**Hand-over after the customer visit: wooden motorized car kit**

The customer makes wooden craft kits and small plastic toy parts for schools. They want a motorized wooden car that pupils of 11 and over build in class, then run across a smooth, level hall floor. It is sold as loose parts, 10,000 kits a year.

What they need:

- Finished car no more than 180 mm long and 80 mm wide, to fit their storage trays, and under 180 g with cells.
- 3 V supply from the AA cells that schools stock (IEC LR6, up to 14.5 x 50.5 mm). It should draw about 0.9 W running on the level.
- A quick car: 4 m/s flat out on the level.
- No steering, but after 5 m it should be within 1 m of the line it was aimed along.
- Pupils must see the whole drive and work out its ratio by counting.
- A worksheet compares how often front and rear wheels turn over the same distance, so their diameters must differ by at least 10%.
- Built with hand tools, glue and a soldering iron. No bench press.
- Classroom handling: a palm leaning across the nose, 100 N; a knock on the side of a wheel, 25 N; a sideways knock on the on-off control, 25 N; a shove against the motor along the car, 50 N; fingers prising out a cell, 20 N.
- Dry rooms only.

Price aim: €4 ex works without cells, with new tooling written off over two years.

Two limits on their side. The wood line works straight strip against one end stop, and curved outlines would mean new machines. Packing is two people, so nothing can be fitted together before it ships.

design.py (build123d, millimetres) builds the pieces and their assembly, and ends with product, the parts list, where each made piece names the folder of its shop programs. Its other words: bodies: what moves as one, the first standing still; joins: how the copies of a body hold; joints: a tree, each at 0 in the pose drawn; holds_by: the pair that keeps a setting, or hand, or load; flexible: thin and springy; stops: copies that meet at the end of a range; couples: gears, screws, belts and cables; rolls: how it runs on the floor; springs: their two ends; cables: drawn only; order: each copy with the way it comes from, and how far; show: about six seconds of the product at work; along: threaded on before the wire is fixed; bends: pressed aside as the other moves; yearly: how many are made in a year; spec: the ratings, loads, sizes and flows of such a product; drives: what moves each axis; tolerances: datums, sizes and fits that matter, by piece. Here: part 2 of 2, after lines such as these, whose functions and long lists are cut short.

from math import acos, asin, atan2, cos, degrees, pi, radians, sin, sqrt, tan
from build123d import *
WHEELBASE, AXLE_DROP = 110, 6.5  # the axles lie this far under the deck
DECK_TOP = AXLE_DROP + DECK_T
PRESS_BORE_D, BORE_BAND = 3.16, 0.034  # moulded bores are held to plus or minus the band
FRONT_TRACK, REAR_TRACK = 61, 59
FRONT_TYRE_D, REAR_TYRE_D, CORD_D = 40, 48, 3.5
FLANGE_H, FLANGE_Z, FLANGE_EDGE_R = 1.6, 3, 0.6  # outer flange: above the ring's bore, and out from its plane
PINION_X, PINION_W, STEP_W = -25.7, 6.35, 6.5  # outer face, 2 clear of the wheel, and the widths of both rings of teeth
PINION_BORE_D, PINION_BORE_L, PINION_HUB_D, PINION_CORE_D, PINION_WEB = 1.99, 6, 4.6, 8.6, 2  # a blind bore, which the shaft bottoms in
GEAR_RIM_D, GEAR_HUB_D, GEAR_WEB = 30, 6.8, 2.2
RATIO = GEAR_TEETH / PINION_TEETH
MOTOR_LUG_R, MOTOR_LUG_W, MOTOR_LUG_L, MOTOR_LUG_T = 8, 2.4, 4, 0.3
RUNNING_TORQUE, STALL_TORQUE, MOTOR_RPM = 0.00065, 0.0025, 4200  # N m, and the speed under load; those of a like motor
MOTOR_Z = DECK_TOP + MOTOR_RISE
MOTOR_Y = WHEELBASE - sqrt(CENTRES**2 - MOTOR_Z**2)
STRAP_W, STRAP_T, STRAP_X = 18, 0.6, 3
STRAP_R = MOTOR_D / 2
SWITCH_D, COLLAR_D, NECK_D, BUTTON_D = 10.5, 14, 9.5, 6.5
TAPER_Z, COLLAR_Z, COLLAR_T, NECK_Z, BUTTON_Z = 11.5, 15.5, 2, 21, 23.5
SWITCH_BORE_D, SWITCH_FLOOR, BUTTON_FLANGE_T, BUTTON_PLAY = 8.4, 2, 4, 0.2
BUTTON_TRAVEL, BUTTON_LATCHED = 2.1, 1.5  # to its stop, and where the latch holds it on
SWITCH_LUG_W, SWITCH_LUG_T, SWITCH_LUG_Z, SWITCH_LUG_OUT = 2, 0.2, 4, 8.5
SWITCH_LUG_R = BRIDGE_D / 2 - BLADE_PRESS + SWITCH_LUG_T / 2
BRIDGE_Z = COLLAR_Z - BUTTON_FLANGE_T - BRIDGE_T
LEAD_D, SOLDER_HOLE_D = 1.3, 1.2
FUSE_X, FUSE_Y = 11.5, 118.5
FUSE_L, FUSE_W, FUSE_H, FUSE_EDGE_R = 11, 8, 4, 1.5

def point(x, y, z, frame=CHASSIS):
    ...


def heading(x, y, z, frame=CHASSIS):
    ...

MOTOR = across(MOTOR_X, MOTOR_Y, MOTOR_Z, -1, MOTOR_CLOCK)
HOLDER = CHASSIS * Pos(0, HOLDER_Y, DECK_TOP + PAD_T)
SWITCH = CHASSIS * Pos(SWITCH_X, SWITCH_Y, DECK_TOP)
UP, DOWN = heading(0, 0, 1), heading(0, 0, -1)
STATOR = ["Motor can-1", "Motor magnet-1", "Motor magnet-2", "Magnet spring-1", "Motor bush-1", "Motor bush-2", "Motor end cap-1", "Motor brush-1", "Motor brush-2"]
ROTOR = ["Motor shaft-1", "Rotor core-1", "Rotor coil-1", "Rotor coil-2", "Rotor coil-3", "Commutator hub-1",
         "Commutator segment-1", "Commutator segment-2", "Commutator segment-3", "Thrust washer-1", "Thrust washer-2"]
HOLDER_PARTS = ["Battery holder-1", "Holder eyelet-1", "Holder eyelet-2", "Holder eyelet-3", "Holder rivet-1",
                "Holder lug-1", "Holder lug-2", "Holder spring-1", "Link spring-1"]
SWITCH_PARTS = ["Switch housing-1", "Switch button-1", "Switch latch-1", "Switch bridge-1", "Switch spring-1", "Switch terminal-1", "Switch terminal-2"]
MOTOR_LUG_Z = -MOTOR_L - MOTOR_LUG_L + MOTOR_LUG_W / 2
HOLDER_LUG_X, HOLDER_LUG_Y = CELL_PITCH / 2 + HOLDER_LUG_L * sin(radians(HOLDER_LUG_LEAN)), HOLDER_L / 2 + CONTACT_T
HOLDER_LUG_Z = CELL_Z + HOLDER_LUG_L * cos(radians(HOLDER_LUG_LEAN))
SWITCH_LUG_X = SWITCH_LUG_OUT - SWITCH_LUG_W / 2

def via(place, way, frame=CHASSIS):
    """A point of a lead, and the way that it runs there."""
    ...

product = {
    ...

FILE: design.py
    "joins": [
        *[[f"Rail-{k}", "Deck-1", "glue"] for k in (1, 2)],
        *[[f"Dowel-{k}", on, "glue"] for k in (1, 2, 3, 4) for on in ("Deck-1", f"Rail-{(k + 1) // 2}")],
        *[[f"{end} wheel-{k}", axle, "press"] for end, axle in (("Front", "Axle-1"), ("Rear", "Axle-2")) for k in (1, 2)],
        # The tyres are stretched over the rim and held in its groove by their own tension
        *[[f"{end} tyre-{k}", f"{end} wheel-{k}", "snap"] for end in ("Front", "Rear") for k in (1, 2)],
        ["Axle gear-1", "Axle-2", "press"],
        ["Pinion-1", "Motor shaft-1", "press"],
        ["Motor can-1", "Motor strap-1", "clamp"],
        ["Tape pad-1", "Deck-1", "glue"],
        ["Battery holder-1", "Tape pad-1", "glue"],
        ["Switch housing-1", "Deck-1", "glue"],
        ["Fuse-1", "Deck-1", "glue"],
        *[[f"Cell-{k}", "Battery holder-1", "snap"] for k in (1, 2)],
    ],
    "joints": [
        {"name": "rear axle", "type": "hinge", "on": "chassis", "moves": "rear axle", "at": point(0, WHEELBASE, 0), "axis": [1, 0, 0]},
        {"name": "front axle", "type": "hinge", "on": "chassis", "moves": "front axle", "at": point(0, 0, 0), "axis": [1, 0, 0]},
        {"name": "motor", "type": "hinge", "on": "chassis", "moves": "rotor", "at": point(0, MOTOR_Y, MOTOR_Z), "axis": [1, 0, 0]},
        {"name": "button", "type": "slide", "on": "chassis", "moves": "button", "at": point(0, 0, NECK_Z, SWITCH), "axis": DOWN,
         "range": [0, BUTTON_TRAVEL], "holds_by": ["Switch latch-1", "Switch button-1"]},
    ],
    "stops": [
        {"joint": "button", "at": 0, "between": ["Switch button-1", "Switch housing-1"]},
        {"joint": "button", "at": BUTTON_TRAVEL, "between": ["Switch bridge-1", "Switch housing-1"]},
    ],
    "bends": [["Switch latch-1", "Switch button-1"], *[[f"Switch terminal-{k}", "Switch bridge-1"] for k in (1, 2)]],
    "springs": [{"copy": "Switch spring-1", "from": ["chassis", point(0, 0, SWITCH_FLOOR, SWITCH)], "to": ["button", point(0, 0, BRIDGE_Z, SWITCH)]}],
    "couples": [{"follows": "motor", "drive": "rear axle", "ratio": -RATIO, "between": ["Pinion-1", "Axle gear-1"]}],
    "drives": [{"joint": "rear axle", "by": ["Motor can-1", "Motor shaft-1"], "rated": RUNNING_TORQUE * RATIO, "peak": STALL_TORQUE * RATIO, "speed": MOTOR_RPM * 360 / 60 / RATIO}],
    "rolls": {"along": [0, -1, 0], "wheels": [["front axle", "Front tyre-1"], ["rear axle", "Rear tyre-1"]], "driven_by": "rear axle"},
    # One rail: 3 V from two AA cells in series, 0.3 A running and 1 A at stall, in 24 AWG leads. Two of the three come fitted to the holder.
    # The motor has no driver; the switch, the only stop, lies in its return. A resettable fuse
    # lies in the lead from motor to switch, which is drawn in two lengths. There is no brake, encoder or sensor.
    "cables": [
        {"d": LEAD_D, "finish": "#b0452c plastic", "through": [  # holder plus to motor
            via((HOLDER_LUG_X, HOLDER_LUG_Y, HOLDER_LUG_Z), (-1, 0.7, -0.4), HOLDER), via((4, 74, 22.5), (-0.5, 1, 0.3)), via((6, 82, 30), (0.7, 0.5, 0.7)),
            via((14.5, 86, 35), (1, 0.5, -0.3)), via((MOTOR_LUG_R, 0, MOTOR_LUG_Z), (-1, -0.6, 0), MOTOR)]},
        {"d": LEAD_D, "finish": "black plastic", "through": [  # motor to fuse
            via((-MOTOR_LUG_R, 0, MOTOR_LUG_Z), (-0.75, 0.45, -0.5), MOTOR), via((21.5, 110.5, 14.8), (0, 1, -0.15)),
            via((FUSE_X + FUSE_L / 2, FUSE_Y, DECK_TOP + FUSE_H / 2), (-0.85, 0.5, -0.05))]},
        {"d": LEAD_D, "finish": "black plastic", "through": [  # fuse to switch
            via((FUSE_X - FUSE_L / 2, FUSE_Y, DECK_TOP + FUSE_H / 2), (-1, -0.4, 0.5)),
            via((SWITCH_LUG_X, -SWITCH_LUG_R, SWITCH_LUG_Z), (-1, -0.5, 0.5), SWITCH)]},
        {"d": LEAD_D, "finish": "black plastic", "through": [  # switch to holder minus
            via((SWITCH_LUG_X, SWITCH_LUG_R, SWITCH_LUG_Z), (0.5, 0, 1), SWITCH), via((3.5, 116, 26), (-0.1, -1, 0.6)), via((1.5, 103, 35.5), (0, -1, 0.6)),
            via((6.5, 93.5, 38), (0.5, -1, -0.2)), via((5.5, 83.5, 33), (-0.6, -0.7, -0.6)), via((-1.5, 78, 24.5), (-0.7, -0.6, -0.4)),
            via((-HOLDER_LUG_X, HOLDER_LUG_Y, HOLDER_LUG_Z), (-0.7, -1, 0.1), HOLDER)]},
    ],
    "order": [
        {"put": ["Deck-1"]},
        {"put": ["Dowel-1", "Dowel-2", "Dowel-3", "Dowel-4"], "from": DOWN, "travel": 10},
        {"put": ["Rail-1", "Rail-2"], "from": DOWN, "travel": 15},
        {"put": ["Axle-1", "Axle-2"], "from": [1, 0, 0], "travel": 60},
        {"put": ["Spacer-1", "Axle gear-1"], "from": [-1, 0, 0], "travel": 20},
        {"put": ["Spacer-2", "Spacer-3"], "from": [1, 0, 0], "travel": 20},
        {"put": ["Front wheel-1", "Rear wheel-1"], "from": [-1, 0, 0], "travel": 15},
        {"put": ["Front wheel-2", "Rear wheel-2"], "from": [1, 0, 0], "travel": 15},
        {"put": ["Front tyre-1", "Rear tyre-1"], "from": [-1, 0, 0], "travel": 15},
        {"put": ["Front tyre-2", "Rear tyre-2"], "from": [1, 0, 0], "travel": 15},
        {"group": "motor", "steps": [{"put": STATOR + ROTOR}, {"put": ["Pinion-1"], "from": [-1, 0, 0], "travel": 15}]},
        {"put": ["@motor"], "from": heading(0, MOTOR_Y - WHEELBASE, MOTOR_Z), "travel": 30},
        {"put": ["Motor strap-1"], "from": UP, "travel": 30},
        {"put": ["Strap screw-1", "Strap screw-2"], "from": UP, "travel": 30},
        {"put": ["Tape pad-1"], "from": UP, "travel": 10},
        {"put": HOLDER_PARTS, "from": UP, "travel": 20},
        {"put": SWITCH_PARTS, "from": UP, "travel": 30},
        {"put": ["Fuse-1"], "from": UP, "travel": 20},
        # The leads are soldered to motor and switch, four joints, before the cells go in.
        {"put": ["Cell-1", "Cell-2"], "from": UP, "travel": 20},
    ],
    "show": [{"move": {"button": BUTTON_TRAVEL}, "seconds": 0.5}, {"move": {"button": BUTTON_LATCHED}, "seconds": 0.3},
             {"move": {"rear axle": 720}, "seconds": 4.5, "steady": True},
             {"move": {"button": BUTTON_TRAVEL}, "seconds": 0.3}, {"move": {"button": 0}, "seconds": 0.5}],
    "tolerances": {name: {"features": [{"at": [0, 0, z], "d": bore, "size": [-BORE_BAND, BORE_BAND]}]} for name, z, bore in (
        ("Front wheel", 0, PRESS_BORE_D), ("Rear wheel", 0, PRESS_BORE_D), ("Axle gear", GEAR_WEB, PRESS_BORE_D), ("Pinion", PINION_W, PINION_BORE_D))},
    "spec": {"grams": 140, "volts": 3, "watts": 0.9, "use": "toy", "loads": [
        {"joint": "rear axle", "newton_metres": STALL_TORQUE * RATIO},
        {"on": "Deck-1", "newtons": 100, "way": [0, 0, -1], "at": point(0, 0, DECK_TOP)},  # a hand leaning on the nose
        {"on": "Rear wheel-2", "newtons": 25, "way": [-1, 0, 0], "at": point(REAR_TRACK / 2 + FLANGE_Z, WHEELBASE, REAR_TYRE_D / 2 - CORD_D)},  # side knocks
        {"on": "Front wheel-2", "newtons": 25, "way": [-1, 0, 0], "at": point(FRONT_TRACK / 2 + FLANGE_Z, 0, FRONT_TYRE_D / 2 - CORD_D)},
        {"on": "Switch housing-1", "newtons": 25, "way": [1, 0, 0], "at": point(-NECK_D / 2, 0, NECK_Z, SWITCH)},
        {"on": "Motor strap-1", "newtons": 50, "way": [0, -1, 0], "at": point(STRAP_X, MOTOR_Y + STRAP_R, MOTOR_Z)},  # a push on the motor
    ]},
}
